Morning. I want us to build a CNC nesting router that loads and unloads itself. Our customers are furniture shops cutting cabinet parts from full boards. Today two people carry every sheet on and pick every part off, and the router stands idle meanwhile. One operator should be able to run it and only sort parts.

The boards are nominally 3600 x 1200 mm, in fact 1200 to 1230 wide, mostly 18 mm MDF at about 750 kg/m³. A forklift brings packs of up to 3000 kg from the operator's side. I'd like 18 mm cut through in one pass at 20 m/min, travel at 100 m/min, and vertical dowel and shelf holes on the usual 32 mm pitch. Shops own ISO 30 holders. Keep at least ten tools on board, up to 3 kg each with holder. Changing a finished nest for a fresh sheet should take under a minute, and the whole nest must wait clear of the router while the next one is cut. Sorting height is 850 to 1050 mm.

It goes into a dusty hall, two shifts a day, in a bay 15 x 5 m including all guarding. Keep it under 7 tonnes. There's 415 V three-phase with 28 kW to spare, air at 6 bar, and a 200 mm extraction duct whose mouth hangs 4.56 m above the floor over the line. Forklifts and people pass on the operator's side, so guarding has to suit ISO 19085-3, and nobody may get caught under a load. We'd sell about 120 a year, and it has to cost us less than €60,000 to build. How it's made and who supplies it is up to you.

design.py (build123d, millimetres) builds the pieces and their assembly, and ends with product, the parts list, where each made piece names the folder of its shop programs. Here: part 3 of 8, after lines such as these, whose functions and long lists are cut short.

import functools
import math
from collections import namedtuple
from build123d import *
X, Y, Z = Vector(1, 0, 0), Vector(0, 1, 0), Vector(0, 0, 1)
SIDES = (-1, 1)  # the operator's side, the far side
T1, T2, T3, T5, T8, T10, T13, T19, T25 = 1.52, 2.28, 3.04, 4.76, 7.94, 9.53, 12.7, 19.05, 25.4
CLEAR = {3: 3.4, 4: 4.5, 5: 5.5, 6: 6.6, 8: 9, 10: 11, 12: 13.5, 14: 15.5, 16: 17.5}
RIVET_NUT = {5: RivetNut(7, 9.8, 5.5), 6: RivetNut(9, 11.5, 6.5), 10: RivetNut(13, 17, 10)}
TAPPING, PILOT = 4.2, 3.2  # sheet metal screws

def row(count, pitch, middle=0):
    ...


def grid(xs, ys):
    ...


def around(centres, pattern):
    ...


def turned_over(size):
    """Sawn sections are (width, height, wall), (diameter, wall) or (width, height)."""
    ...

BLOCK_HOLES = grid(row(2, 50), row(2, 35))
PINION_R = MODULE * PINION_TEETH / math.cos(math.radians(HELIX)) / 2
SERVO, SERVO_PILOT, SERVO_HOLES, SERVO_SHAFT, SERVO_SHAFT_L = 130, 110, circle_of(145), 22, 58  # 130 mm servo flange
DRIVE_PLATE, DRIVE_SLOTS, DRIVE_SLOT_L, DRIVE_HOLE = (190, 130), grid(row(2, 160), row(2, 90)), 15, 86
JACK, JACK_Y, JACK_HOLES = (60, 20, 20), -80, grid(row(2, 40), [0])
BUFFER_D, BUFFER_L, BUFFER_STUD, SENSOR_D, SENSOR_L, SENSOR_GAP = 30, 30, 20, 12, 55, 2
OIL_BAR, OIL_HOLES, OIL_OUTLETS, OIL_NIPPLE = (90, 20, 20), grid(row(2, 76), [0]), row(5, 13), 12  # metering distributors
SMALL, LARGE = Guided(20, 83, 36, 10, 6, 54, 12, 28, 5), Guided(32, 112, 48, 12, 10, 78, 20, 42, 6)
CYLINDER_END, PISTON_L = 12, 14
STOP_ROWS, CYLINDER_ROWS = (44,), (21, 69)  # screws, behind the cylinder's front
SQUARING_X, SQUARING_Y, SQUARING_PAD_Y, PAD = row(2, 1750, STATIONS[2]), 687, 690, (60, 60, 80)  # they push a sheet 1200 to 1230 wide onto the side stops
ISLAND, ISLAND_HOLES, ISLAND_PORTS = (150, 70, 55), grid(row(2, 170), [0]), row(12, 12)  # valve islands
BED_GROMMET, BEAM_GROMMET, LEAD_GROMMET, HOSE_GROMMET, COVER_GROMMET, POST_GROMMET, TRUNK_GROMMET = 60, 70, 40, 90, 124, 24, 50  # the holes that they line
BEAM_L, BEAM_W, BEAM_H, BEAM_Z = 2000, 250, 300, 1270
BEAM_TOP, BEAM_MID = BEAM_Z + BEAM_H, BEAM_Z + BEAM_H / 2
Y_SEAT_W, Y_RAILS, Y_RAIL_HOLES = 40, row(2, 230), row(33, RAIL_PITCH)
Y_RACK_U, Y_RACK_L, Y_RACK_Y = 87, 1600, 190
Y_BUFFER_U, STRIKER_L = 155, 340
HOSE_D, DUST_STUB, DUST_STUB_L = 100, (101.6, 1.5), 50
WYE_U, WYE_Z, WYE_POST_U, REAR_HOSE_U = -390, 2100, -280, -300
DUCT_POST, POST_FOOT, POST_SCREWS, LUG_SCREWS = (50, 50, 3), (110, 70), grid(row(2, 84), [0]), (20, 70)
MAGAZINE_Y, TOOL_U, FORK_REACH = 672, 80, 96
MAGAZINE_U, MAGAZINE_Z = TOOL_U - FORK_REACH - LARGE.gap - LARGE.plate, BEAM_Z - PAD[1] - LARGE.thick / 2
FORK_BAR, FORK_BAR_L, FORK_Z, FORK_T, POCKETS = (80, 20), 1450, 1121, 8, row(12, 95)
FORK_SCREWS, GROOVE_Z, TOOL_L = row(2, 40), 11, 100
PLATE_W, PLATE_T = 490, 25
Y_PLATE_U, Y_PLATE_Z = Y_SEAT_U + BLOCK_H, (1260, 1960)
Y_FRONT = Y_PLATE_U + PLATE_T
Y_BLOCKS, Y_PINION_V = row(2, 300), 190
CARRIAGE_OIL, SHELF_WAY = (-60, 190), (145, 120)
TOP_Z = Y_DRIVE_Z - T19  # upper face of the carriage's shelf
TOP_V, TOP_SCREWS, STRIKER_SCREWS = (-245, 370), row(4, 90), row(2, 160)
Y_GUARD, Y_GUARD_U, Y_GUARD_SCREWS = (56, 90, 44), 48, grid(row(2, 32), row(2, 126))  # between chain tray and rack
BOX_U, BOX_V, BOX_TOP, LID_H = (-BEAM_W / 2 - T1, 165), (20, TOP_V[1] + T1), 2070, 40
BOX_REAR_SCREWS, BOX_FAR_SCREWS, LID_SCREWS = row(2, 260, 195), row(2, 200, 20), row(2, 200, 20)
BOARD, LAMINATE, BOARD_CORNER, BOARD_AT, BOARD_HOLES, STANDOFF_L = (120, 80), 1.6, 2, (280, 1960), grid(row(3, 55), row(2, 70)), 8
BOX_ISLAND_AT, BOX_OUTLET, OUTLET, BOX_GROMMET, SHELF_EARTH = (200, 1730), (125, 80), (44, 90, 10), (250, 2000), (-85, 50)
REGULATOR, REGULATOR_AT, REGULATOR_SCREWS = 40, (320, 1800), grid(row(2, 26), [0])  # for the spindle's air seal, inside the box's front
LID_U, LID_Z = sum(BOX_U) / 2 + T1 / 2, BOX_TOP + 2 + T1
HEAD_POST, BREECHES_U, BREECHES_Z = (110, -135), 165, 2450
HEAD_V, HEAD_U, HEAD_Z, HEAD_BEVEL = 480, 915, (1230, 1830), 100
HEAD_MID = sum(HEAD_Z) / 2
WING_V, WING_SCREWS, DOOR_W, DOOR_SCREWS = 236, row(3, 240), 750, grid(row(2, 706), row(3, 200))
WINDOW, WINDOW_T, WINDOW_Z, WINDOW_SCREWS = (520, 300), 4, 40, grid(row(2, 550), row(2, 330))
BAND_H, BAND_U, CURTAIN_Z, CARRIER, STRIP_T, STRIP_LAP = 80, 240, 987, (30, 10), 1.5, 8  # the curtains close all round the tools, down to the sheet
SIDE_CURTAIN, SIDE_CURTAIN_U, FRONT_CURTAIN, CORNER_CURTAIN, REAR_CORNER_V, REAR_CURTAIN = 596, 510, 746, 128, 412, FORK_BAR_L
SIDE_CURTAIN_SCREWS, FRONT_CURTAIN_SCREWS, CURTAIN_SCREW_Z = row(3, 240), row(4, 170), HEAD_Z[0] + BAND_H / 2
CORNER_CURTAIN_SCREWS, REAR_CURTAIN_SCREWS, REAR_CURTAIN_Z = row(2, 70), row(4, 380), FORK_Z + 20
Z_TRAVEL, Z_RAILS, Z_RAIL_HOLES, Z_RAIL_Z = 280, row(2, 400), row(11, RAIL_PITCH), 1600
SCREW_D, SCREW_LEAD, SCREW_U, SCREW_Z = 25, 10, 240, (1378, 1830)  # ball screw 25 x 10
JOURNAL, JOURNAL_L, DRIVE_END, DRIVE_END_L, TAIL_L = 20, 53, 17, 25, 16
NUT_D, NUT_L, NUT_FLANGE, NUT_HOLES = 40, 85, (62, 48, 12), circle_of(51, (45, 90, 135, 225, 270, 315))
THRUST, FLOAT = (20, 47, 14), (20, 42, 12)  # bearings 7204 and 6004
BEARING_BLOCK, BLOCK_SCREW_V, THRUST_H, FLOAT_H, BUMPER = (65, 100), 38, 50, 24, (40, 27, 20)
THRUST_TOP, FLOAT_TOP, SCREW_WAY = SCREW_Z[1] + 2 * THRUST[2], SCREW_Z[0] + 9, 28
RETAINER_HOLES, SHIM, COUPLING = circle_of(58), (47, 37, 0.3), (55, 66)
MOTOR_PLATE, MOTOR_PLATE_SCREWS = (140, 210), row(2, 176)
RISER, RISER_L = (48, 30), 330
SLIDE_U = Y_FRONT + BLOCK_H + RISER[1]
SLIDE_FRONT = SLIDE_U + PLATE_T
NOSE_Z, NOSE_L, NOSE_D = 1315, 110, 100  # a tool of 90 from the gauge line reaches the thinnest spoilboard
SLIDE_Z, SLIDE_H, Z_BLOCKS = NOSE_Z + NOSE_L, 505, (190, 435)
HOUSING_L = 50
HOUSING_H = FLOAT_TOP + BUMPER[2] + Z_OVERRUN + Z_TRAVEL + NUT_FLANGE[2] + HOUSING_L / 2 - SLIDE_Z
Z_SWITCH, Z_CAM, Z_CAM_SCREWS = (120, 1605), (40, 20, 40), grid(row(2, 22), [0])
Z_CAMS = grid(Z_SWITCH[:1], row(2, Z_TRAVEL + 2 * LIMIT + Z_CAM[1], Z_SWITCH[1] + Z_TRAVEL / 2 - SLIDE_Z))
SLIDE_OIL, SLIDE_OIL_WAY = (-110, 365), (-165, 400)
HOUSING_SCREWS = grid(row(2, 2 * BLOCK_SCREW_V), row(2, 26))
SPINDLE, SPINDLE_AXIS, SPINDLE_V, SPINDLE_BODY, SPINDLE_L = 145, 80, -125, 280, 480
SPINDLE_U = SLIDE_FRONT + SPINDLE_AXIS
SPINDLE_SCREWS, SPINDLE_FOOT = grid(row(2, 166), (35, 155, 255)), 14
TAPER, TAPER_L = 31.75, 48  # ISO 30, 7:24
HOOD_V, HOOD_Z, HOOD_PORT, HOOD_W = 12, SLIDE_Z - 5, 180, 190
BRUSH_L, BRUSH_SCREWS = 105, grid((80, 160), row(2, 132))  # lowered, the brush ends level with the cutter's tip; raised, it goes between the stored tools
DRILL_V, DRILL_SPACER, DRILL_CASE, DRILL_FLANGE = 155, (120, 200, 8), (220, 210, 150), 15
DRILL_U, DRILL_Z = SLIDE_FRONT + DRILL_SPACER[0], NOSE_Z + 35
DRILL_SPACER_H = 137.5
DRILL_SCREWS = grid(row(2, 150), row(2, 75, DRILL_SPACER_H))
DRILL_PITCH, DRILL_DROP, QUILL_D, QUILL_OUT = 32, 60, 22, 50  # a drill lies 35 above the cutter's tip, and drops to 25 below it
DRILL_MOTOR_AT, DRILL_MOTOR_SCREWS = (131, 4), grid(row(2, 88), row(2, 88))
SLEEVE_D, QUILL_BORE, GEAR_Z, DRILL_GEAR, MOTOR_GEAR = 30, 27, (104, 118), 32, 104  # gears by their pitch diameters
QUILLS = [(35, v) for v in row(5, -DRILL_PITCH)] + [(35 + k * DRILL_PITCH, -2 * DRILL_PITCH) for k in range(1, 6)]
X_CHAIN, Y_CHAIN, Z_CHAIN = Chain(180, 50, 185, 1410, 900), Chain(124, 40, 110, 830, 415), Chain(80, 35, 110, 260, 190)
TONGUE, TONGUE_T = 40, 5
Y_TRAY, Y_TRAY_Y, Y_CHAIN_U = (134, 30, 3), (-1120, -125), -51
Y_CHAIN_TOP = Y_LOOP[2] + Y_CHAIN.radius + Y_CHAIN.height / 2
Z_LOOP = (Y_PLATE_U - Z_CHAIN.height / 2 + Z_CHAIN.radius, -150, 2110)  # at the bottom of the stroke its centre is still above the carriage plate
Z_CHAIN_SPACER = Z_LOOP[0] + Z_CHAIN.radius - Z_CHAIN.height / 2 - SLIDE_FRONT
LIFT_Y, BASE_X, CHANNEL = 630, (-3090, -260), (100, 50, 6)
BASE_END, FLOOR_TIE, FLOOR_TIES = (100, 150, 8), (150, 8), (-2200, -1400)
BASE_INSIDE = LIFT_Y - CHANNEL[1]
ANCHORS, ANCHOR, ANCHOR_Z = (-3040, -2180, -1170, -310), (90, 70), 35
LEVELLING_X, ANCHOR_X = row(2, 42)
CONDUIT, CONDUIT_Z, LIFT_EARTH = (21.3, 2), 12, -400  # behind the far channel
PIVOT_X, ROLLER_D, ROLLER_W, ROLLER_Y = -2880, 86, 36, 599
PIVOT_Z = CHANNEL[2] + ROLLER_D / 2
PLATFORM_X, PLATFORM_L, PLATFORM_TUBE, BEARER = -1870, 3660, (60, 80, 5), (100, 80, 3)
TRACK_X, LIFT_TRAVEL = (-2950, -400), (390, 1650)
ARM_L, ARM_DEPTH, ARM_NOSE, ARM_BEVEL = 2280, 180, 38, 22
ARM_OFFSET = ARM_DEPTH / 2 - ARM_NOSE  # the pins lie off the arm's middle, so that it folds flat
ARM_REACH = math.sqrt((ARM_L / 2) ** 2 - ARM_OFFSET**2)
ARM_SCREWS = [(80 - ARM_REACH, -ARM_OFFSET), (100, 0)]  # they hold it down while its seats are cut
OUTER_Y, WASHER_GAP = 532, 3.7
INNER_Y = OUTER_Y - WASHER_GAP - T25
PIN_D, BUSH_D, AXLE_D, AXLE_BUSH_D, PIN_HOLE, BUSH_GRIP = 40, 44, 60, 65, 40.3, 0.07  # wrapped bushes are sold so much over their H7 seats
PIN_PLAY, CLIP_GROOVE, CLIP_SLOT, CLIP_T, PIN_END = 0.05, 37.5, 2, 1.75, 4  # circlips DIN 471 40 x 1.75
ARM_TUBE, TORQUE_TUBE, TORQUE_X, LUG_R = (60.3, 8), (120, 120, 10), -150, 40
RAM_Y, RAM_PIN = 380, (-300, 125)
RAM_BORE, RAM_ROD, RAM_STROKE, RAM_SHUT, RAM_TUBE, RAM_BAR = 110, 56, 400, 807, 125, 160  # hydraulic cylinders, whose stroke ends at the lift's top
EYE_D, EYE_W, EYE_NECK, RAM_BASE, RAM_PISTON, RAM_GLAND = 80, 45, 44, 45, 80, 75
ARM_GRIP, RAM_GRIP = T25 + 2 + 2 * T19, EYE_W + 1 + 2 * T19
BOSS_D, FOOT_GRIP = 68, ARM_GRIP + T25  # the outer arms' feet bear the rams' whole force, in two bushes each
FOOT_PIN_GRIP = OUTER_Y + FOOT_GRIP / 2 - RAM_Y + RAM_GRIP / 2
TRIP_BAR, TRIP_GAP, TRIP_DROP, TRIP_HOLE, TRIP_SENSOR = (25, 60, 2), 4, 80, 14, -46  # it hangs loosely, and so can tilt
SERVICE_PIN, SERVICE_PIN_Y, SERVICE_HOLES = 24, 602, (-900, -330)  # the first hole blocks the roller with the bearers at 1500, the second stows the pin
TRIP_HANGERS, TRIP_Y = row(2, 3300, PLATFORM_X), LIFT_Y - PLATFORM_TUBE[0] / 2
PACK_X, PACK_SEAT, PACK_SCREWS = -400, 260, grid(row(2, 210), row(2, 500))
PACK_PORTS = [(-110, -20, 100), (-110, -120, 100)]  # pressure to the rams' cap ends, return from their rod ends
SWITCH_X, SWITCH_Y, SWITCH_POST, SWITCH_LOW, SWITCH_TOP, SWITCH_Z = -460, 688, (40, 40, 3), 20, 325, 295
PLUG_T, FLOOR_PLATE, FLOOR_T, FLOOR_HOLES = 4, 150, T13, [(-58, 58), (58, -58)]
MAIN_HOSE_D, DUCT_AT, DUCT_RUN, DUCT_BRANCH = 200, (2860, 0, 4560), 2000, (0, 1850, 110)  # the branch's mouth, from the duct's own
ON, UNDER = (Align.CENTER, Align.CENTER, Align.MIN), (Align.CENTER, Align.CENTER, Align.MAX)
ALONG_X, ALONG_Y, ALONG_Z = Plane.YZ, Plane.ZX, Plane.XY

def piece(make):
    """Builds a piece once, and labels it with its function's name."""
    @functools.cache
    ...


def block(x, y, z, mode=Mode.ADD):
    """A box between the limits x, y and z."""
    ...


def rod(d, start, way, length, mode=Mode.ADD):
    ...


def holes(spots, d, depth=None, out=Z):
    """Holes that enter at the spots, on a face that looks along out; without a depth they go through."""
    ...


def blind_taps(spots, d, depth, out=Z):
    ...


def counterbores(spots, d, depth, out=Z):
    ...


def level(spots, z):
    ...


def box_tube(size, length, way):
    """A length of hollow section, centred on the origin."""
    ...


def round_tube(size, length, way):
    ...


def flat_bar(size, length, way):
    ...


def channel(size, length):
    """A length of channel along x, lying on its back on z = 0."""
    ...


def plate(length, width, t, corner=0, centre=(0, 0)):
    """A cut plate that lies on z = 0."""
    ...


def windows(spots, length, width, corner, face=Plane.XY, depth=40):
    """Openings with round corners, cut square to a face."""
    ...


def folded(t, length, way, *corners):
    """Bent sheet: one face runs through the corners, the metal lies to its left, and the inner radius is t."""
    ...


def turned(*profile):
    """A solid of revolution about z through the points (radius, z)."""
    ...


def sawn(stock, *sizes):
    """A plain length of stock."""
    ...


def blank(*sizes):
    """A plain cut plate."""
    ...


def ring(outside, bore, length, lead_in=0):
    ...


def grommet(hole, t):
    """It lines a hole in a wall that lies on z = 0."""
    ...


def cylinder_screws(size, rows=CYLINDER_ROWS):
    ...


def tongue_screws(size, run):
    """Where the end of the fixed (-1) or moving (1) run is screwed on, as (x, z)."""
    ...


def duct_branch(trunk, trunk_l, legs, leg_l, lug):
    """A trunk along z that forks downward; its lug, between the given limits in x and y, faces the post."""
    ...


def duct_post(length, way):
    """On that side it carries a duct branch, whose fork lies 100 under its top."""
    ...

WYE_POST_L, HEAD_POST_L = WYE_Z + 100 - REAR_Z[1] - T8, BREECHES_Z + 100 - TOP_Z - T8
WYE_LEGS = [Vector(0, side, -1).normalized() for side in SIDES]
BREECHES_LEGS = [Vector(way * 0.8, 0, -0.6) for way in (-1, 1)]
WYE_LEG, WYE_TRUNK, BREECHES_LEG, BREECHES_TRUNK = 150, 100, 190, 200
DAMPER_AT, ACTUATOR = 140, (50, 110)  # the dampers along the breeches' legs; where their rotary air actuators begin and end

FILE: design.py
@piece
def make_dust_wye():
    with BuildPart() as wye:
        face = WYE_POST_U - DUCT_POST[0] / 2 - WYE_U
        add(duct_branch(DUST_STUB[0], WYE_TRUNK, WYE_LEGS, WYE_LEG, ((0, face), row(2, 30))))
        holes([(face, 0, z) for z in LUG_SCREWS], 8, 16, X)
    return wye.part


@piece
def make_magazine_pad():
    with BuildPart() as pad:
        flat_bar(PAD[:2], PAD[2], ALONG_X)
        middle = sum(CYLINDER_ROWS) / 2
        blind_taps([(x + middle, y, -PAD[1] / 2) for x, y in cylinder_screws(LARGE)], 6, 14, -Z)
    return pad.part


@piece
def make_fork_bar():
    with BuildPart() as bar:
        flat_bar(FORK_BAR, FORK_BAR_L, ALONG_Y)
        z = MAGAZINE_Z - FORK_Z - FORK_BAR[0] / 2
        holes([(0, side * MAGAZINE_Y + y, z) for side in SIDES for y in row(2, LARGE.screw_pitch)], CLEAR[6], out=X)
        holes([(0, y, REAR_CURTAIN_Z - FORK_Z - FORK_BAR[0] / 2) for y in REAR_CURTAIN_SCREWS], CLEAR[6], out=X)  # wide for M5: they take up the long carrier's tolerance
        blind_taps([(0, y + d, -FORK_BAR[0] / 2) for y in POCKETS for d in FORK_SCREWS], 6, 14, -Z)
    return bar.part


@piece
def make_tool_fork():
    """The origin lies on the tool's axis, in the fork's upper face."""
    with BuildPart() as fork:
        with BuildSketch():
            Polygon((-FORK_REACH, -32), (-20, -32), (4, -29), (22, -26), (22, -23), (8, -20), (8, 20), (22, 23), (22, 26), (4, 29), (-20, 32), (-FORK_REACH, 32), align=None)
            Circle(21.5, mode=Mode.SUBTRACT)
        extrude(amount=-FORK_T)
        holes(grid([FORK_BAR[1] / 2 - FORK_REACH], FORK_SCREWS), CLEAR[6])
    return fork.part


@piece
def make_tool_holder():
    """ISO 30 with pull stud and ER32 nut; the gauge line is z = 0."""
    with BuildPart() as holder:
        top, groove = TAPER / 2 - TAPER_L * 7 / 48, (FORK_T / 2 - GROOVE_Z, -FORK_T / 2 - GROOVE_Z)
        turned((0, 72), (5, 72), (6.5, 70), (6.5, 66), (4.5, 64), (4.5, 52), (8, 52), (8, TAPER_L), (top, TAPER_L), (TAPER / 2, 0), (TAPER / 2, -3), (25, -3),
               (25, groove[0]), (21.5, groove[0]), (21.5, groove[1]), (25, groove[1]), (25, -19), (20, -19), (20, -30), (25, -30), (25, -48), (20, -52), (6, -52), (6, -22), (0, -22))
    return holder.part


@piece
def make_router_cutter():
    with BuildPart() as cutter:
        rod(12, (0, 0, -24), -Z, TOOL_L - 24)
        holes([(x, 0, -TOOL_L) for x in row(2, 11)], 6, 36, -Z)  # flutes
    return cutter.part


# ================================================================ Carriage and head
# Hole patterns of the carriage plate as (v, z from the beam's middle), and of the slide plate as (v, h)
Y_BLOCK_SCREWS = around(grid(Y_BLOCKS, Y_RAILS), BLOCK_HOLES)
Z_RAIL_SCREWS = grid(Z_RAILS, [Z_RAIL_Z - BEAM_MID + z for z in Z_RAIL_HOLES])
THRUST_SCREWS, FLOAT_SCREWS = grid(row(2, 2 * BLOCK_SCREW_V), row(2, 24)), grid(row(2, 2 * BLOCK_SCREW_V), [0])
BEARING_SCREWS = around([(0, THRUST_TOP - THRUST_H / 2 - BEAM_MID)], THRUST_SCREWS) + around([(0, FLOAT_TOP - FLOAT_H / 2 - BEAM_MID)], FLOAT_SCREWS)
BACK_SCREWS = grid(TOP_SCREWS, [TOP_Z - T19 / 2 - BEAM_MID]) + grid(STRIKER_SCREWS, [0])
COVER_SCREWS = grid(row(2, 2 * WING_V), [HEAD_MID - BEAM_MID + z for z in WING_SCREWS])
Z_BLOCK_SCREWS = around(grid(Z_RAILS, Z_BLOCKS), [(v, h) for h, v in BLOCK_HOLES])
HOOD_FRONT = HOOD_Z + SMALL.plate + SMALL.gap
Y_PINION_U = Y_RACK_U - PINION_R


@piece
def make_carriage_plate():
    with BuildPart() as part:
        plate(PLATE_W, Y_PLATE_Z[1] - Y_PLATE_Z[0], PLATE_T, 3, (0, sum(Y_PLATE_Z) / 2 - BEAM_MID))
        counterbores(level(Y_BLOCK_SCREWS, PLATE_T), 6, 6.5)
        counterbores(level(BACK_SCREWS, PLATE_T), 8, 9)
        holes(Z_RAIL_SCREWS, 6)
        holes(BEARING_SCREWS, 8)
        holes([(Z_SWITCH[0], Z_SWITCH[1] - BEAM_MID)], SENSOR_D)
        holes(COVER_SCREWS + around([CARRIAGE_OIL], OIL_HOLES) + [(Z_LOOP[1] + v, Z_LOOP[2] - z - BEAM_MID) for z, v in tongue_screws(Z_CHAIN, -1)], 5)
        blind_taps([(v, Y_PLATE_Z[1] - BEAM_MID, PLATE_T / 2) for v in MOTOR_PLATE_SCREWS], 8, 16, Y)
    return part.part


@piece
def make_striker():  # passes the limit switches and meets the buffers
    with BuildPart() as bar:
        flat_bar((70, 40), STRIKER_L, ALONG_X)
        blind_taps(level(grid(STRIKER_SCREWS, [0]), 20), 8, 16)
        holes([(0, 0, OIL_BAR[2] / 2)], 12, out=Y)  # the oil lines' way to the lower blocks
    return bar.part


@piece
def make_carriage_shelf():
    with BuildPart() as shelf:
        plate(Y_PLATE_U + BEAM_W / 2, TOP_V[1] - TOP_V[0], T19, 3, ((Y_PLATE_U - BEAM_W / 2) / 2, sum(TOP_V) / 2))
        pinion = [(Y_PINION_U, Y_PINION_V)]
        holes(pinion, DRIVE_HOLE)
        holes(around(pinion, [(y, x) for x, y in DRIVE_SLOTS]) + [SHELF_EARTH], 8)
        holes(around(pinion, [(JACK_Y, x) for x, y in JACK_HOLES]) + around([HEAD_POST], [(y, x) for x, y in POST_SCREWS]), 6)
        holes(around([(Y_GUARD_U, Y_PINION_V)], Y_GUARD_SCREWS), 5)
        holes([SHELF_WAY], 16)
        blind_taps([(Y_PLATE_U, v, T19 / 2) for v in TOP_SCREWS], 8, 16, X)
        blind_taps([(-BEAM_W / 2, v, T19 / 2) for v in BOX_REAR_SCREWS], 5, 10, -X)
        blind_taps([(u, TOP_V[1], T19 / 2) for u in BOX_FAR_SCREWS], 5, 10, Y)
    return shelf.part


@piece
def make_y_pinion_guard():  # it keeps fingers from both sides of the mesh
    """The origin lies in the shelf's underside."""
    with BuildPart() as guard:
        half, deep, end = Y_GUARD[1] / 2, Y_GUARD[2], Y_GUARD_SCREWS[-1][1] + 10
        folded(T2, Y_GUARD[0], ALONG_X, (end, 0), (half, 0), (half, -deep), (-half, -deep), (-half, 0), (-end, 0))
        holes(Y_GUARD_SCREWS, CLEAR[5], T2)
    return guard.part


@piece
def make_valve_box():
    """Its origin lies on the shelf's upper face, over the beam's middle."""
    with BuildPart() as box:
        (rear, front), (near, far), high = BOX_U, BOX_V, BOX_TOP - TOP_Z
        folded(T1, high + T19, Plane.XY.offset((high - T19) / 2), (front, far), (rear, far), (rear, near), (front, near))
        block((rear, front), (near, near + 10), (-T19, 0), Mode.SUBTRACT)
        holes([(rear, v, -T19 / 2) for v in BOX_REAR_SCREWS], CLEAR[5], T1, -X)
        holes([(u, far, -T19 / 2) for u in BOX_FAR_SCREWS], CLEAR[5], T1, Y)
        holes([(u, 0, high - LID_H / 2) for u in LID_SCREWS], PILOT, out=Y)
        holes([(rear, v, z - TOP_Z) for v, z in around([BOARD_AT], BOARD_HOLES)], 4.2, T1, -X)
        holes([(rear, v, z - TOP_Z) for v, z in around([BOX_ISLAND_AT], ISLAND_HOLES)], CLEAR[5], T1, -X)
        windows([(Y_CHAIN_U, Y_CHAIN_TOP - Y_CHAIN.height / 2 - TOP_Z)], Y_CHAIN.width - 8, Y_CHAIN.height - 4, 6, Plane.XZ.offset(-near))
        windows([BOX_OUTLET], *OUTLET, Plane.XZ.offset(-near))
    return box.part


@piece
def make_outlet_edging():
    with BuildPart() as strip:
        plate(*OUTLET[:2], T1, OUTLET[2])
        for z in (-2, T1):
            add(Pos(0, 0, z) * blank(OUTLET[0] + 8, OUTLET[1] + 8, 2, OUTLET[2] + 4))
        windows([(0, 0)], *[size - 5 for size in OUTLET])
    return strip.part


@piece
def make_valve_box_front():
    with BuildPart() as front:
        high = BOX_TOP - TOP_Z
        plate(BOX_V[1] - BOX_V[0], high, T1, centre=(sum(BOX_V) / 2, high / 2))
        holes([(BOX_GROMMET[0], BOX_GROMMET[1] - TOP_Z)], LEAD_GROMMET)
        holes(around([(REGULATOR_AT[0], REGULATOR_AT[1] - TOP_Z)], REGULATOR_SCREWS), CLEAR[5])
    return front.part


@piece
def make_purge_regulator():
    """Its back lies on z = 0, its bowl toward -y, and the air passes along x."""
    with BuildPart() as unit:
        half = REGULATOR / 2
        plate(REGULATOR, REGULATOR, REGULATOR, 3)
        rod(32, (0, -half, half), -Y, 70)
        rod(28, (0, half, half), Y, 35)
        holes(REGULATOR_SCREWS, 5, 12, -Z)
    return unit.part


@piece
def make_box_grommet():
    return grommet(LEAD_GROMMET, T1)


@piece
def make_valve_box_lid():
    """The origin lies in the middle of its upper face."""
    with BuildPart() as lid:
        u, v, relief = (BOX_U[1] - BOX_U[0] + 3 * T1) / 2 + 0.3, (BOX_V[1] - BOX_V[0]) / 2 + T1, 2 * T1 + 1
        Box(2 * u, 2 * v, LID_H, align=UNDER)
        fillet(lid.edges().group_by(Axis.Z)[-1], 2 * T1)
        offset(amount=-T1, openings=lid.faces().sort_by(Axis.Z)[0])
        with Locations(*grid(row(2, 2 * u), row(2, 2 * v))):
            Box(2 * relief, 2 * relief, LID_H, align=UNDER, mode=Mode.SUBTRACT)
        holes([(x - LID_U, 0, BOX_TOP - LID_H / 2 - LID_Z) for x in LID_SCREWS], CLEAR[4], out=Y)
    return lid.part


@piece
def make_y_chain_bracket():
    with BuildPart() as angle:
        folded(T3, Y_CHAIN.width, ALONG_X, (-TONGUE - 10, 0), (0, 0), (0, 35))
        holes([(u, -5 - TONGUE / 2) for y, u in tongue_screws(Y_CHAIN, 1)], CLEAR[5])
    return angle.part


@piece
def make_head_board():  # spreads 24 V to the head's sensors and switches its valves
    with BuildPart() as board:
        plate(*BOARD, LAMINATE, BOARD_CORNER)
        holes(BOARD_HOLES, 3.2)
    return board.part


@piece
def make_board_standoff():
    return ring(4.2, 3, STANDOFF_L)


@piece
def make_head_post():
    return duct_post(HEAD_POST_L, X)


@piece
def make_dust_breeches():
    with BuildPart() as breeches:
        u, face = HEAD_POST[0] - BREECHES_U, HEAD_POST[1] + DUCT_POST[0] / 2
        add(duct_branch(MAIN_HOSE_D, BREECHES_TRUNK, BREECHES_LEGS, BREECHES_LEG, (row(2, 30, u), (face, -60))))
        holes([(u, face, z) for z in LUG_SCREWS], 8, 14, -Y)
        for way in BREECHES_LEGS:
            rod(44, way * DAMPER_AT + Y * ACTUATOR[0], Y, ACTUATOR[1] - ACTUATOR[0])
            rod(8.1, way * DAMPER_AT - Y * 55, Y, 150, Mode.SUBTRACT)
            rod(30.1, way * DAMPER_AT + Y * 64.9, Y, 35.2, Mode.SUBTRACT)
    return breeches.part


@piece
def make_duct_damper():
    """Its shaft lies along z, with the actuator's rotor at the end."""
    with BuildPart() as flap:
        rod(DUST_STUB[0] - 2 * DUST_STUB[1] - 1.6, (0, -1, 0), Y, 2)
        turned((0, -52), (4, -52), (4, 65), (15, 65), (15, 100), (0, 100))
    return flap.part


@piece
def make_hose_clamp():
    with BuildPart() as band:
        add(ring(MAIN_HOSE_D + 24, MAIN_HOSE_D, 50))
        block(row(2, 50), (-MAIN_HOSE_D / 2 - 6, -MAIN_HOSE_D / 2 - 28), (15, 35))  # its lock
    return band.part


BEVEL_AT, BEVEL_WAY, BEVEL_OUT = Vector(HEAD_U - HEAD_BEVEL / 2, HEAD_BEVEL / 2 - HEAD_V), (X + Y).normalized(), (X - Y).normalized()  # the near cover's bevelled corner


def head_cover(side):
    """The origin lies on the carriage plate's face, at half the cover's height."""
    deep = HEAD_U - Y_FRONT
    with BuildPart() as cover:
        folded(T2, HEAD_Z[1] - HEAD_Z[0], ALONG_Z, (0, 10 - WING_V), (0, -HEAD_V), (deep - HEAD_BEVEL, -HEAD_V), (deep, HEAD_BEVEL - HEAD_V), (deep, 40 - DOOR_W / 2))
        holes([(T2, -WING_V, z) for z in WING_SCREWS] + [(T2, v - REAR_CORNER_V, CURTAIN_SCREW_Z - HEAD_MID) for v in CORNER_CURTAIN_SCREWS], CLEAR[5], T2, X)
        holes([(deep, v, z) for v, z in DOOR_SCREWS if v < 0], RIVET_NUT[5].hole, T2, X)
        holes([(SIDE_CURTAIN_U + u - Y_FRONT, -HEAD_V, CURTAIN_SCREW_Z - HEAD_MID) for u in SIDE_CURTAIN_SCREWS], CLEAR[5], T2, -Y)
        holes([BEVEL_AT + BEVEL_WAY * s + Vector(-Y_FRONT, 0, CURTAIN_SCREW_Z - HEAD_MID) for s in CORNER_CURTAIN_SCREWS], CLEAR[5], T2, BEVEL_OUT)
        if side > 0:
            mirror(about=Plane.XZ, mode=Mode.REPLACE)
    return cover.part


@piece
def make_near_head_cover():
    return head_cover(-1)


@piece
def make_far_head_cover():
    return head_cover(1)


@piece
def make_cover_gusset():  # it keeps the cover's rear corner square
    with BuildPart() as web:
        side = HEAD_V - WING_V - 24
        with BuildSketch():
            Polygon((6, 0), (side, 0), (side, 12), (12, side), (0, side), (0, 6), align=None)
        extrude(amount=T2)
    return web.part


@piece
def make_head_door():
    with BuildPart() as door:
        plate(DOOR_W, HEAD_Z[1] - HEAD_Z[0], T2, 3)
        windows([(0, WINDOW_Z)], *WINDOW, 30)
        holes(DOOR_SCREWS + grid(FRONT_CURTAIN_SCREWS, [CURTAIN_SCREW_Z - HEAD_MID]), CLEAR[5])
        holes(around([(0, WINDOW_Z)], WINDOW_SCREWS), RIVET_NUT[5].hole)
    return door.part


@piece
def make_head_window():
    with BuildPart() as pane:
        plate(WINDOW[0] + 60, WINDOW[1] + 60, WINDOW_T, 20)
        holes(WINDOW_SCREWS, CLEAR[6])
    return pane.part


@piece
def make_side_curtain_rail():
    """The origin lies on the cover's side, at the screws' height."""
    with BuildPart() as band:
        corner = HEAD_U - HEAD_BEVEL
        folded(T3, BAND_H, ALONG_Z, (corner + HEAD_BEVEL - 8 - SIDE_CURTAIN_U, HEAD_BEVEL - 8), (corner - SIDE_CURTAIN_U, 0), (BAND_U - SIDE_CURTAIN_U, 0))
        holes(grid(SIDE_CURTAIN_SCREWS, [0]), CLEAR[5], out=Y)
        holes([BEVEL_AT + BEVEL_WAY * s + Vector(-SIDE_CURTAIN_U, HEAD_V) for s in CORNER_CURTAIN_SCREWS], CLEAR[5], out=BEVEL_OUT)
    return band.part


@piece
def make_front_curtain_rail():
    with BuildPart() as band:
        plate(DOOR_W, BAND_H, T3, 3)
        holes(grid(FRONT_CURTAIN_SCREWS, [0]), CLEAR[5])
    return band.part


def curtain(length, screws, z=CURTAIN_SCREW_Z):
    """Two rows of strips that overlap, in a carrier that lies behind z = 0."""
    (high, thick), count = CARRIER, length // 40
    pitch = (length - STRIP_LAP) / count
    with BuildPart() as strips:
        block(row(2, length), row(2, high), (-thick, 0))
        with Locations(*[(x, -high / 2, -thick / 2 - 2 * (k % 2)) for k, x in enumerate(row(count, pitch))]):
            Box(pitch + STRIP_LAP, z - high / 2 - CURTAIN_Z, STRIP_T, align=(Align.CENTER, Align.MAX, Align.CENTER))
        holes(grid(screws, [0]), 5)
    return strips.part


@piece
def make_side_curtain():
    return curtain(SIDE_CURTAIN, SIDE_CURTAIN_SCREWS)


@piece
def make_front_curtain():
    with BuildPart() as strips:
        add(curtain(FRONT_CURTAIN, FRONT_CURTAIN_SCREWS))
        for end in SIDES:  # its ends lie behind the covers' edges
            block((end * (DOOR_W / 2 - 42), end * DOOR_W / 2), row(2, CARRIER[0]), (-3, 0), Mode.SUBTRACT)
    return strips.part


@piece
def make_corner_curtain():
    return curtain(CORNER_CURTAIN, CORNER_CURTAIN_SCREWS)


@piece
def make_rear_curtain():  # it hangs from the fork bar, behind the stored tools
    return curtain(REAR_CURTAIN, REAR_CURTAIN_SCREWS, REAR_CURTAIN_Z)


def screw_block(high, back):
    """A length of the bar from which the screw's three blocks are cut; the screw is the z axis."""
    with Locations((back + BEARING_BLOCK[0] / 2, 0)):
        Box(*BEARING_BLOCK, high)


BLOCK_FRONT = Y_FRONT + BEARING_BLOCK[0] - SCREW_U


@piece
def make_thrust_block():
    with BuildPart() as part:
        screw_block(THRUST_H, Y_FRONT - SCREW_U)
        Hole(SCREW_WAY / 2)
        holes([(0, 0, THRUST_H / 2)], 40, 2 * THRUST[2] + 4)
        holes([(0, 0, THRUST_H / 2)], THRUST[1], 2 * THRUST[2])
        blind_taps(level(RETAINER_HOLES, THRUST_H / 2), 5, 14)
        counterbores([(BLOCK_FRONT, v, z) for v, z in THRUST_SCREWS], 8, 10, X)
    return part.part


@piece
def make_floating_block():
    with BuildPart() as part:
        screw_block(FLOAT_H, Y_FRONT - SCREW_U)
        Hole(SCREW_WAY / 2)
        holes([(0, 0, -FLOAT_H / 2)], FLOAT[1], FLOAT[2] + 6, -Z)
        counterbores([(BLOCK_FRONT, v, z) for v, z in FLOAT_SCREWS], 8, 10, X)
    return part.part


@piece
def make_nut_housing():
    with BuildPart() as part:
        screw_block(HOUSING_L, SLIDE_U - BEARING_BLOCK[0] - SCREW_U)
        Hole(NUT_D / 2)
        blind_taps(level(NUT_HOLES, -HOUSING_L / 2), 6, 16, -Z)
        blind_taps([(SLIDE_U - SCREW_U, v, z) for v, z in HOUSING_SCREWS], 8, 16, X)
    return part.part


@piece
def make_bearing_retainer():
    with BuildPart() as part:
        plate(58, 58, T5, 6)
        Hole(14.5)  # a gap seal round the spacer
        holes(RETAINER_HOLES, CLEAR[5])
    return part.part


@piece
def make_bearing_shim():  # the retainer bears on the outer rings through it
    return ring(*SHIM)


def bearing_ring(size, outer):
    """Half of a ball bearing that stands on z = 0, parted along its balls."""
    bore, outside, width = size
    part, way = (bore + outside) / 4 + (0.02 if outer else -0.02), 1 if outer else -1
    seat = outside / 2 if outer else bore / 2
    with BuildPart() as race:
        turned((seat - way * 0.6, 0), (seat, 0.6), (seat, width - 0.6), (seat - way * 0.6, width), (seat - way * 3.2, width), (seat - way * 3.2, width - 1), (part, width - 1),
               (part, width / 2 + 2), (part + 1.5, width / 2), (part, width / 2 - 2), (part, 1), (seat - way * 3.2, 1), (seat - way * 3.2, 0))
    return race.part

@piece
def make_thrust_bearing_outer():
    return bearing_ring(THRUST, True)


@piece
def make_thrust_bearing_inner():
    return bearing_ring(THRUST, False)


@piece
def make_floating_bearing_outer():
    return bearing_ring(FLOAT, True)


@piece
def make_floating_bearing_inner():
    return bearing_ring(FLOAT, False)


@piece
def make_ball_screw():
    """The origin lies on the shoulder under the thrust bearings."""
    with BuildPart() as screw:
        low, r, j, end = SCREW_Z[0] - SCREW_Z[1], SCREW_D / 2, JOURNAL / 2, JOURNAL_L + DRIVE_END_L
        groove = low - FLOAT[2]
        turned((0, low - TAIL_L), (j - 0.5, low - TAIL_L), (j, low - TAIL_L + 0.5), (j, groove - 1.3), (9.5, groove - 1.3), (9.5, groove), (j, groove), (j, low), (r, low), (r, 0), (j, 0),
               (j, JOURNAL_L - 0.5), (j - 0.5, JOURNAL_L), (DRIVE_END / 2, JOURNAL_L), (DRIVE_END / 2, end - 0.5), (DRIVE_END / 2 - 0.5, end), (0, end))
    return screw.part


@piece
def make_ball_nut():
    """The origin lies on the flange's upper face."""
    with BuildPart() as nut:
        Cylinder(NUT_FLANGE[0] / 2, NUT_FLANGE[2], align=UNDER)
        Box(NUT_FLANGE[1], NUT_FLANGE[0], NUT_FLANGE[2], align=UNDER, mode=Mode.INTERSECT)
        Cylinder(NUT_D / 2 - 0.02, NUT_L - NUT_FLANGE[2], align=ON)
        chamfer(nut.edges().sort_by(Axis.Z)[-1], 0.8)
        Hole(SCREW_D / 2 + 0.2)
        holes(NUT_HOLES, CLEAR[6])
    return nut.part


@piece
def make_bearing_spacer():
    return ring(28, JOURNAL + 0.1, 10, 0.4)


@piece
def make_screw_lock_nut():
    with BuildPart() as nut:
        add(ring(32, JOURNAL, 8))
        with PolarLocations(16, 4):
            Box(4, 4, 20, mode=Mode.SUBTRACT)
    return nut.part


def circlip(groove, outside, t):
    with BuildPart() as clip:
        add(ring(outside, groove, t))
        block((0, outside), row(2, 3), (0, t), Mode.SUBTRACT)
    return clip.part


@piece
def make_screw_circlip():
    return circlip(19, 24.2, 1.2)


@piece
def make_z_bumper():
    return ring(*BUMPER)


@piece
def make_z_coupling():
    with BuildPart() as coupling:
        r, length = COUPLING[0] / 2, COUPLING[1]
        turned((DRIVE_END / 2, 0), (r, 0), (r, 25), (r - 2, 25), (r - 2, length - 25), (r, length - 25), (r, length), (SERVO_SHAFT / 2, length), (SERVO_SHAFT / 2, length / 2), (DRIVE_END / 2, length / 2))
    return coupling.part


@piece
def make_z_motor_plate():
    with BuildPart() as part:
        plate(*MOTOR_PLATE, PLATE_T, 6)
        Hole(SERVO_PILOT / 2)
        holes(SERVO_HOLES, 8)
        counterbores([(Y_FRONT - PLATE_T / 2 - SCREW_U, v, PLATE_T) for v in MOTOR_PLATE_SCREWS], 8, 9)
    return part.part


@piece
def make_slide_riser():
    with BuildPart() as bar:
        flat_bar(RISER, RISER_L, ALONG_X)
        holes(around(grid(row(2, Z_BLOCKS[1] - Z_BLOCKS[0]), [0]), BLOCK_HOLES), CLEAR[6])
    return bar.part


@piece
def make_slide_plate():
    with BuildPart() as part:
        plate(PLATE_W, SLIDE_H, PLATE_T, 3, (0, SLIDE_H / 2))
        counterbores(level(Z_BLOCK_SCREWS, PLATE_T), 6, 11)
        counterbores(level(around([(0, HOUSING_H)], HOUSING_SCREWS), PLATE_T), 8, 9)
        holes(around([(SPINDLE_V, 0)], SPINDLE_SCREWS) + around([(DRILL_V, 0)], DRILL_SCREWS), 8)
        holes([(HOOD_V + v, HOOD_FRONT - SLIDE_Z - x) for x, v in cylinder_screws(SMALL)] + around([SLIDE_OIL], OIL_HOLES), 5)
        counterbores(level(around(Z_CAMS, Z_CAM_SCREWS), PLATE_T), 5, 6)
        holes([SLIDE_OIL_WAY], CLEAR[8])
        holes([(Z_LOOP[1] + v, Z_LOOP[2] - z - SLIDE_Z) for z, v in tongue_screws(Z_CHAIN, 1)], 5)
    return part.part


@piece
def make_z_cam():  # it passes the limit switch at an end of the stroke
    with BuildPart() as cam:
        flat_bar(Z_CAM[1:], Z_CAM[0], ALONG_X)
        blind_taps(level(Z_CAM_SCREWS, Z_CAM[2] / 2), 5, 13)
    return cam.part


@piece
def make_z_chain_spacer():
    with BuildPart() as spacer:
        flat_bar((Z_CHAIN.width, TONGUE), Z_CHAIN_SPACER, ALONG_Z)
        holes([(v, 0) for z, v in tongue_screws(Z_CHAIN, 1)], CLEAR[5])
    return spacer.part


@piece
def make_spindle():
    """The origin lies on its axis at the gauge line; it is screwed on toward -x."""
    with BuildPart() as case:
        turned((0, 2), (35, 2), (35, 8), (NOSE_D / 2 - 2, 8), (NOSE_D / 2, 10), (NOSE_D / 2, NOSE_L - 3), (62, NOSE_L - 3), (62, NOSE_L), (0, NOSE_L))
        with BuildSketch(Plane.XY.offset(NOSE_L)) as section:
            Rectangle(SPINDLE, SPINDLE)
            chamfer(section.vertices(), 14)
            with Locations((0, -SPINDLE / 2), (0, SPINDLE / 2)):
                Rectangle(4, 4, mode=Mode.SUBTRACT)
            with Locations((SPINDLE_FOOT / 2 - SPINDLE_AXIS, 0)):
                Rectangle(SPINDLE_FOOT, 188)
        extrude(amount=SPINDLE_BODY)
        holes([(0, 0, 2)], 50.1, NOSE_L + SPINDLE_BODY - 20, -Z)
        rod(81, (0, 0, NOSE_L + 30), Z, 200, Mode.SUBTRACT)
        holes([(SPINDLE_FOOT - SPINDLE_AXIS, v, NOSE_L + h) for v, h in SPINDLE_SCREWS], CLEAR[8], SPINDLE_FOOT, X)
    return case.part


@piece
def make_spindle_fan_cover():
    """With the release piston and the terminal box."""
    with BuildPart() as cover:
        top = NOSE_L + SPINDLE_BODY
        with BuildSketch(Plane.XY.offset(top)) as section:
            Rectangle(SPINDLE, SPINDLE)
            chamfer(section.vertices(), 14)
        extrude(amount=SPINDLE_L - top)
        block((SPINDLE / 2, SPINDLE / 2 + 48), row(2, 96), (top - 130, top + 50))
        holes([(0, 0, SPINDLE_L)], 110, 6)
        for v in row(2, 44):  # power and signal plugs
            rod(28, (SPINDLE / 2 + 24, v, top + 50), Z, 24)
    return cover.part


@piece
def make_spindle_shaft():
    with BuildPart() as shaft:
        top = TAPER / 2 - TAPER_L * 7 / 48
        turned((TAPER / 2, 0), (25, 0), (25, NOSE_L + 30.1), (40, NOSE_L + 30.1), (40, NOSE_L + 229.9), (25, NOSE_L + 229.9), (25, NOSE_L + 255), (0, NOSE_L + 255), (0, 74), (top, 74), (top, TAPER_L))
    return shaft.part


@piece
def make_hood_plate():
    """The origin lies on the spindle's axis."""
    with BuildPart() as part:
        ear = (SLIDE_FRONT + SMALL.thick / 2 - SPINDLE_U, HOOD_V - SPINDLE_V)
        with BuildSketch():
            with Locations((HOOD_PORT / 2, 0)):
                SlotCenterToCenter(HOOD_PORT, HOOD_W)
            with Locations((ear[0], (ear[1] + 30) / 2)):
                RectangleRounded(SMALL.thick, ear[1] + 30, 6)
        extrude(amount=T5)
        Hole(NOSE_D / 2 + 2)
        holes([(HOOD_PORT, 0)], DUST_STUB[0] - 2 * DUST_STUB[1])
        holes(BRUSH_SCREWS, CLEAR[4])
        holes(around([ear], grid([0], row(2, SMALL.screw_pitch))), CLEAR[6])
    return part.part


@piece
def make_hood_brush():
    with BuildPart() as brush:
        middle = 2 * BRUSH_SCREWS[-1][1]
        for wall, length in ((10, 14), (4, BRUSH_L)):  # carrier, bristles
            with BuildSketch():
                with Locations((HOOD_PORT / 2, 0)):
                    SlotCenterToCenter(HOOD_PORT, middle + wall)
                    SlotCenterToCenter(HOOD_PORT, middle - wall, mode=Mode.SUBTRACT)
            extrude(amount=-length)
        holes(BRUSH_SCREWS, 4, 10)
    return brush.part


@piece
def make_drill_spacer():
    with BuildPart() as tube:
        box_tube(DRILL_SPACER, 120, ALONG_Z)
        holes([(0, v, h - DRILL_SPACER_H) for v, h in DRILL_SCREWS], CLEAR[8], out=X)
    return tube.part


@piece
def make_drill_block():
    """The origin lies under the middle of its back."""
    with BuildPart() as case:
        length, wide, high = DRILL_CASE
        plate(length, wide, high, 10, (length / 2, 0))
        block((0, DRILL_FLANGE), row(2, wide - 20), (high, high + 125))
        holes([(0, v, SLIDE_Z + h - DRILL_Z) for v, h in DRILL_SCREWS], CLEAR[8], DRILL_FLANGE, -X)
        holes(QUILLS, SLEEVE_D + 0.06, GEAR_Z[1], -Z)
        holes(level(QUILLS, GEAR_Z[1] + 0.1), DRILL_GEAR + 1, GEAR_Z[1] - GEAR_Z[0] + 0.2)
        holes(level([DRILL_MOTOR_AT], GEAR_Z[1] + 0.1), MOTOR_GEAR + 1, GEAR_Z[1] - GEAR_Z[0] + 0.2)
        holes(level([DRILL_MOTOR_AT], high), 20.06, high - GEAR_Z[1])
        holes(level(around([DRILL_MOTOR_AT], DRILL_MOTOR_SCREWS), high), 6, 16)
        with Locations(*level(QUILLS, high)):  # air caps
            Cylinder(9, 12, align=ON)
    return case.part


@piece
def make_drill_motor():
    with BuildPart() as motor:
        plate(104, 104, 14, 8)
        turned((0, 14), (46, 14), (46, 170), (52, 170), (52, 210), (44, 220), (0, 220))
        with Locations((0, 0, 20)), PolarLocations(48, 16):
            Box(8, 3, 145, align=ON)
        block((40, 78), row(2, 60), (90, 160))
        holes(DRILL_MOTOR_SCREWS, CLEAR[6])
        holes([(0, 0)], 20.06, 170, -Z)
        rod(51, (0, 0, 30), Z, 120, Mode.SUBTRACT)
    return motor.part


@piece
def make_drill_motor_rotor():
    """With its gear, drawn without teeth; the origin lies in the block's underside."""
    with BuildPart() as rotor:
        r, top = MOTOR_GEAR / 2 - 0.2, DRILL_CASE[2]
        turned((0, GEAR_Z[0]), (r, GEAR_Z[0]), (r, GEAR_Z[1]), (10, GEAR_Z[1]), (10, top + 30.1), (25, top + 30.1), (25, top + 149.9), (10, top + 149.9), (10, top + 165), (0, top + 165))
    return rotor.part


@piece
def make_drill_sleeve():
    """It turns its quill, and is the cylinder that lowers it."""
    with BuildPart() as sleeve:
        r, gear, guide = SLEEVE_D / 2, DRILL_GEAR / 2 - 0.2, QUILL_D / 2 + 0.03
        turned((guide, 0), (r, 0), (r, GEAR_Z[0]), (gear, GEAR_Z[0]), (gear, GEAR_Z[1]), (2, GEAR_Z[1]), (2, GEAR_Z[0]), (QUILL_BORE / 2, GEAR_Z[0]), (QUILL_BORE / 2, 30), (guide, 30))
        block((QUILL_D / 2 - 1.9, r - 1), row(2, 4), (0, 30))  # its key
    return sleeve.part


@piece
def make_drill_quill():
    """The origin lies in the block's underside."""
    with BuildPart() as quill:
        r, piston = QUILL_D / 2, 30 + DRILL_DROP
        turned((5, -QUILL_OUT), (r - 1, -QUILL_OUT), (r, 1 - QUILL_OUT), (r, piston), (QUILL_BORE / 2 - 0.03, piston), (QUILL_BORE / 2 - 0.03, piston + PISTON_L), (0, piston + PISTON_L), (0, 20 - QUILL_OUT), (5, 20 - QUILL_OUT))
        holes([(0, r, 10 - QUILL_OUT)], 5, r, Y)
        block((r - 2, r), row(2, 4.1), (0, piston), Mode.SUBTRACT)
    return quill.part


@piece
def make_drill_bit():  # 10 mm shank; neighbours turn opposite ways, so every other bit is left-handed
    with BuildPart() as bit:
        turned((0, -50), (1, -48), (4, -48), (4, -8), (5, -6), (5, 20), (0, 20))
    return bit.part


# ================================================================ Scissor lift
@piece
def make_base_channel():
    """Turned over, it serves the other side."""
    with BuildPart() as beam:
        middle = sum(BASE_X) / 2
        channel(CHANNEL, BASE_X[1] - BASE_X[0])
        holes([(x - middle, 0, LIFT_Y - SERVICE_PIN_Y) for x in SERVICE_HOLES], SERVICE_PIN + 1, out=Y)
        holes([(LIFT_EARTH - middle, 0)], 8)
    return beam.part


@piece
def make_service_pin():  # dropped through the channel before the roller, it holds the platform up for work under it
    with BuildPart() as pin:
        r, tip = SERVICE_PIN / 2, 0.5 - CHANNEL[0]
        turned((0, tip), (r - 1, tip), (r, tip + 1), (r, 0), (17, 0), (17, 23), (15, 25), (0, 25))
    return pin.part


@piece
def make_lift_conduit():
    return sawn(round_tube, CONDUIT, BASE_X[1] - BASE_X[0], ALONG_X)


@piece
def make_base_end():
    return sawn(box_tube, BASE_END, 2 * BASE_INSIDE, ALONG_Y)


@piece
def make_floor_tie():
    return sawn(flat_bar, turned_over(FLOOR_TIE), 2 * BASE_INSIDE, ALONG_Y)


@piece
def make_pack_seat():
    with BuildPart() as seat:
        plate(PACK_SEAT, 2 * BASE_INSIDE, T8)
        holes(PACK_SCREWS, 8)
    return seat.part


@piece
def make_anchor_lug():
    with BuildPart() as lug:
        plate(*ANCHOR, T13, 6)
        holes([(LEVELLING_X, 0)], 16)
        holes([(ANCHOR_X, 0)], CLEAR[10] + 1)
    return lug.part


def pin_lug(reach):
    """Its foot lies reach from the pin, toward -x."""
    with BuildPart() as lug:
        with BuildSketch():
            Circle(LUG_R)
            Rectangle(reach, 2 * LUG_R, align=(Align.MAX, Align.CENTER))
            Circle(PIN_HOLE / 2, mode=Mode.SUBTRACT)
        extrude(amount=T19)
    return lug.part


@piece
def make_foot_lug():
    return pin_lug(PIVOT_X - BASE_X[0] - BASE_END[1])


@piece
def make_head_lug():
    return pin_lug(PIVOT_Z)


@piece
def make_scissor_arm():
    """The bush at the pinned end lies toward -x, the roller's stub toward +x."""
    nose = Vector(ARM_REACH, ARM_OFFSET)
    chin = nose + (-Y * ARM_NOSE).rotate(Axis.Z, ARM_BEVEL)
    heel = Vector(chin.X - (chin.Y + ARM_DEPTH / 2) / math.tan(math.radians(ARM_BEVEL)), -ARM_DEPTH / 2)
    with BuildPart() as arm:
        with BuildSketch():
            with BuildLine():
                for end in SIDES:
                    Polyline(end * chin, end * heel, -end * (nose + Y * ARM_NOSE))
                    ThreePointArc(end * (nose + Y * ARM_NOSE), end * (nose + X * ARM_NOSE), end * chin)
            make_face()
        extrude(amount=T25)
        holes([-nose], BUSH_D)
        holes([(0, 0)], AXLE_BUSH_D)
        holes([nose], PIN_HOLE)
        holes(ARM_SCREWS, CLEAR[6])
    return arm.part


@piece
def make_arm_boss():
    return ring(BOSS_D, BUSH_D, T25, 1)


@piece
def make_outer_arm_tube():
    return sawn(round_tube, ARM_TUBE, 2 * OUTER_Y, ALONG_Y)


@piece
def make_inner_arm_tube():
    return sawn(round_tube, ARM_TUBE, 2 * INNER_Y, ALONG_Y)


@piece
def make_torque_tube():
    return sawn(box_tube, TORQUE_TUBE, 2 * INNER_Y, ALONG_Y)


@piece
def make_ram_lug():
    """In the inner arms' coordinates."""
    (x, y), r, rim = RAM_PIN, LUG_R + 2, TORQUE_TUBE[0] / 2 + 22
    with BuildPart() as lug:
        with BuildSketch():
            with BuildLine():
                FilletPolyline((x, y - r), (TORQUE_X - rim, y - r), (TORQUE_X - rim, -rim), (TORQUE_X + rim, -rim), (TORQUE_X + rim, rim), (TORQUE_X - 50, y + r), (x, y + r), radius=8)
                ThreePointArc((x, y + r), (x - r, y), (x, y - r))
            make_face()
        extrude(amount=T19)
        windows([(TORQUE_X + 0.3, 0)], TORQUE_TUBE[0] + 0.6, TORQUE_TUBE[1] + 0.6, 2 * TORQUE_TUBE[2])
        holes([RAM_PIN], PIN_HOLE)
    return lug.part


def pin_tip(grip, stock=0):
    """The profile of a pin from its circlip's groove, which begins at z = grip, to its end; stock is left for grinding."""
    r, groove, end = (PIN_D - PIN_PLAY) / 2 + stock, CLIP_GROOVE / 2, grip + CLIP_SLOT + PIN_END
    return (r, grip), (groove, grip), (groove, grip + CLIP_SLOT), (r, grip + CLIP_SLOT), (r, end - 1 - stock), (r - 1 - stock, end), (0, end)


def headed_pin(grip, stock=0):
    with BuildPart() as pin:
        turned((0, -6), (23, -6), (24, -5), (24, 0), ((PIN_D - PIN_PLAY) / 2 + stock, 0), *pin_tip(grip + 0.2, stock))
    return pin.part


@piece
def make_foot_pin():  # it passes a ram's eye and an outer arm's foot
    return headed_pin(FOOT_PIN_GRIP)


@piece
def make_arm_pin():
    return headed_pin(ARM_GRIP)


@piece
def make_ram_pin():
    return headed_pin(RAM_GRIP)


def roller_stub(arm_y):
    """Its origin lies at the roller's inner face; it is welded through the arm that begins at arm_y."""
    shoulder = arm_y + T25 - ROLLER_Y + ROLLER_W / 2 + 0.2
    with BuildPart() as stub:
        turned((0, shoulder - T25), (PIN_D / 2 - 1, shoulder - T25), (PIN_D / 2, shoulder - T25 + 1), (PIN_D / 2, shoulder), (25, shoulder), (25, 0), ((PIN_D - PIN_PLAY) / 2, 0), *pin_tip(ROLLER_W + 0.4))
    return stub.part


@piece
def make_outer_roller_stub():
    return roller_stub(OUTER_Y)


@piece
def make_inner_roller_stub():
    return roller_stub(INNER_Y)


@piece
def make_lift_roller():
    return ring(ROLLER_D, BUSH_D, ROLLER_W, 1)


@piece
def make_pivot_bush():
    return ring(BUSH_D + BUSH_GRIP, PIN_D, 25, 0.4)


@piece
def make_centre_bush():
    return ring(AXLE_BUSH_D + BUSH_GRIP, AXLE_D + 0.08, 25, 0.4)


@piece
def make_pin_circlip():
    return circlip(CLIP_GROOVE, 47, CLIP_T)


AXLE_END = OUTER_Y + T25 + 0.8


@piece
def make_centre_axle():
    with BuildPart() as axle:
        Cylinder(AXLE_D / 2, 2 * AXLE_END)
        for end in SIDES:
            blind_taps([(0, 0, end * AXLE_END)], 12, 26, end * Z)
    return axle.part


@piece
def make_axle_washer():
    return ring(80, CLEAR[12], T8)


@piece
def make_thrust_washer():
    return ring(100, AXLE_D + 0.6, T3)


RAM_END = EYE_NECK + RAM_BASE + RAM_PISTON + RAM_STROKE + RAM_GLAND
RAM_PORTS = (EYE_NECK + RAM_BASE + 4, RAM_END - RAM_GLAND)


@piece
def make_ram_barrel():
    """Its pin lies on z, its rod leaves toward +x, and the ports with their hose-burst valves look along z."""
    with BuildPart() as barrel:
        with BuildSketch():
            Circle(EYE_D / 2)
            Rectangle(EYE_NECK, RAM_ROD, align=(Align.MIN, Align.CENTER))
            Circle(PIN_D / 2 + 0.05, mode=Mode.SUBTRACT)
        extrude(amount=EYE_W / 2, both=True)
        rod(8, (2 - EYE_D / 2, 0, 0), -X, 12)  # grease nipple of the eye's bush
        rod(RAM_TUBE, (EYE_NECK, 0, 0), X, RAM_END - EYE_NECK)
        for x in RAM_PORTS:
            rod(30, (x, 0, 0), Z, RAM_TUBE / 2 + 25)
        rod(RAM_BORE, (EYE_NECK + RAM_BASE, 0, 0), X, RAM_PISTON + RAM_STROKE, Mode.SUBTRACT)
        holes([(RAM_END, 0, 0)], RAM_ROD + 0.1, RAM_GLAND, X)
    return barrel.part


@piece
def make_ram_rod():
    """Its pin lies on z, its piston toward -x."""
    with BuildPart() as piston:
        with BuildSketch():
            Circle(EYE_D / 2)
            Rectangle(EYE_NECK, RAM_ROD - 26, align=(Align.MAX, Align.CENTER))
            Circle(PIN_D / 2 + 0.05, mode=Mode.SUBTRACT)
        extrude(amount=EYE_W / 2, both=True)
        rod(8, (EYE_D / 2 - 2, 0, 0), X, 12)  # grease nipple of the eye's bush
        back = EYE_NECK + RAM_BASE - RAM_SHUT
        rod(RAM_ROD, (back, 0, 0), X, -EYE_NECK - back)
        rod(RAM_BORE - 0.1, (back, 0, 0), X, RAM_PISTON)
    return piston.part


@piece
def make_power_pack():
    with BuildPart() as pack:
        plate(PACK_SEAT - 20, 540, 5, 8)
        block(row(2, 180), (-470, -60), (5, 215))  # tank
        block(row(2, 150), (-60, 20), (5, 190))  # manifold with pump, check and lowering valves
        rod(40, (0, -20, 190), Z, 50)
        rod(44, (0, -380, 215), Z, 22)  # filler
        rod(190, (0, 20, 125), Y, 400)  # motor
        block(row(2, 100), (60, 260), (5, 40))
        block(row(2, 100), (110, 230), (215, 250))
        for port in PACK_PORTS:
            rod(22, port, X, 40)
        holes(level(PACK_SCREWS, 5), CLEAR[8], 5)
    return pack.part


@piece
def make_switch_arm():
    return sawn(box_tube, SWITCH_POST, SWITCH_Y - SWITCH_POST[0] / 2 - LIFT_Y, ALONG_Y)


@piece
def make_switch_post():
    with BuildPart() as post:
        box_tube(SWITCH_POST, SWITCH_TOP - SWITCH_LOW, ALONG_Z)
        holes([(0, 0, SWITCH_Z - (SWITCH_TOP + SWITCH_LOW) / 2)], SENSOR_D, out=Y)
    return post.part


@piece
def make_platform_beam():
    with BuildPart() as tube:
        box_tube(PLATFORM_TUBE, PLATFORM_L, ALONG_X)
        holes([(x - PLATFORM_X, 0, -PLATFORM_TUBE[1] / 2) for x in TRIP_HANGERS], 10.2, PLATFORM_TUBE[2], -Z)
    return tube.part


@piece
def make_platform_tie():
    return sawn(box_tube, turned_over(PLATFORM_TUBE), 2 * (LIFT_Y - PLATFORM_TUBE[0]), ALONG_Y)


@piece
def make_platform_deck():
    return blank(PLATFORM_L / 2, 2 * LIFT_Y, T2)


@piece
def make_bearer():
    return sawn(box_tube, BEARER, 2 * (LIFT_Y - PLUG_T), ALONG_Y)


@piece
def make_roller_track():
    return sawn(channel, CHANNEL, TRACK_X[1] - TRACK_X[0])


@piece
def make_trip_bar():
    return sawn(box_tube, TRIP_BAR, PLATFORM_L, ALONG_X)


@piece
def make_trip_bar_end():
    return sawn(box_tube, turned_over(TRIP_BAR), 2 * (LIFT_Y + TRIP_GAP), ALONG_Y)


@piece
def make_trip_lug():
    """The origin lies on the hanger; the bar lies toward +y."""
    with BuildPart() as lug:
        reach = LIFT_Y + TRIP_GAP - TRIP_Y
        plate(40, reach + 16 - TRIP_SENSOR, T5, centre=(0, (reach - 16 + TRIP_SENSOR) / 2))
        Hole(TRIP_HOLE / 2)
        holes([(0, TRIP_SENSOR)], SENSOR_D)
    return lug.part
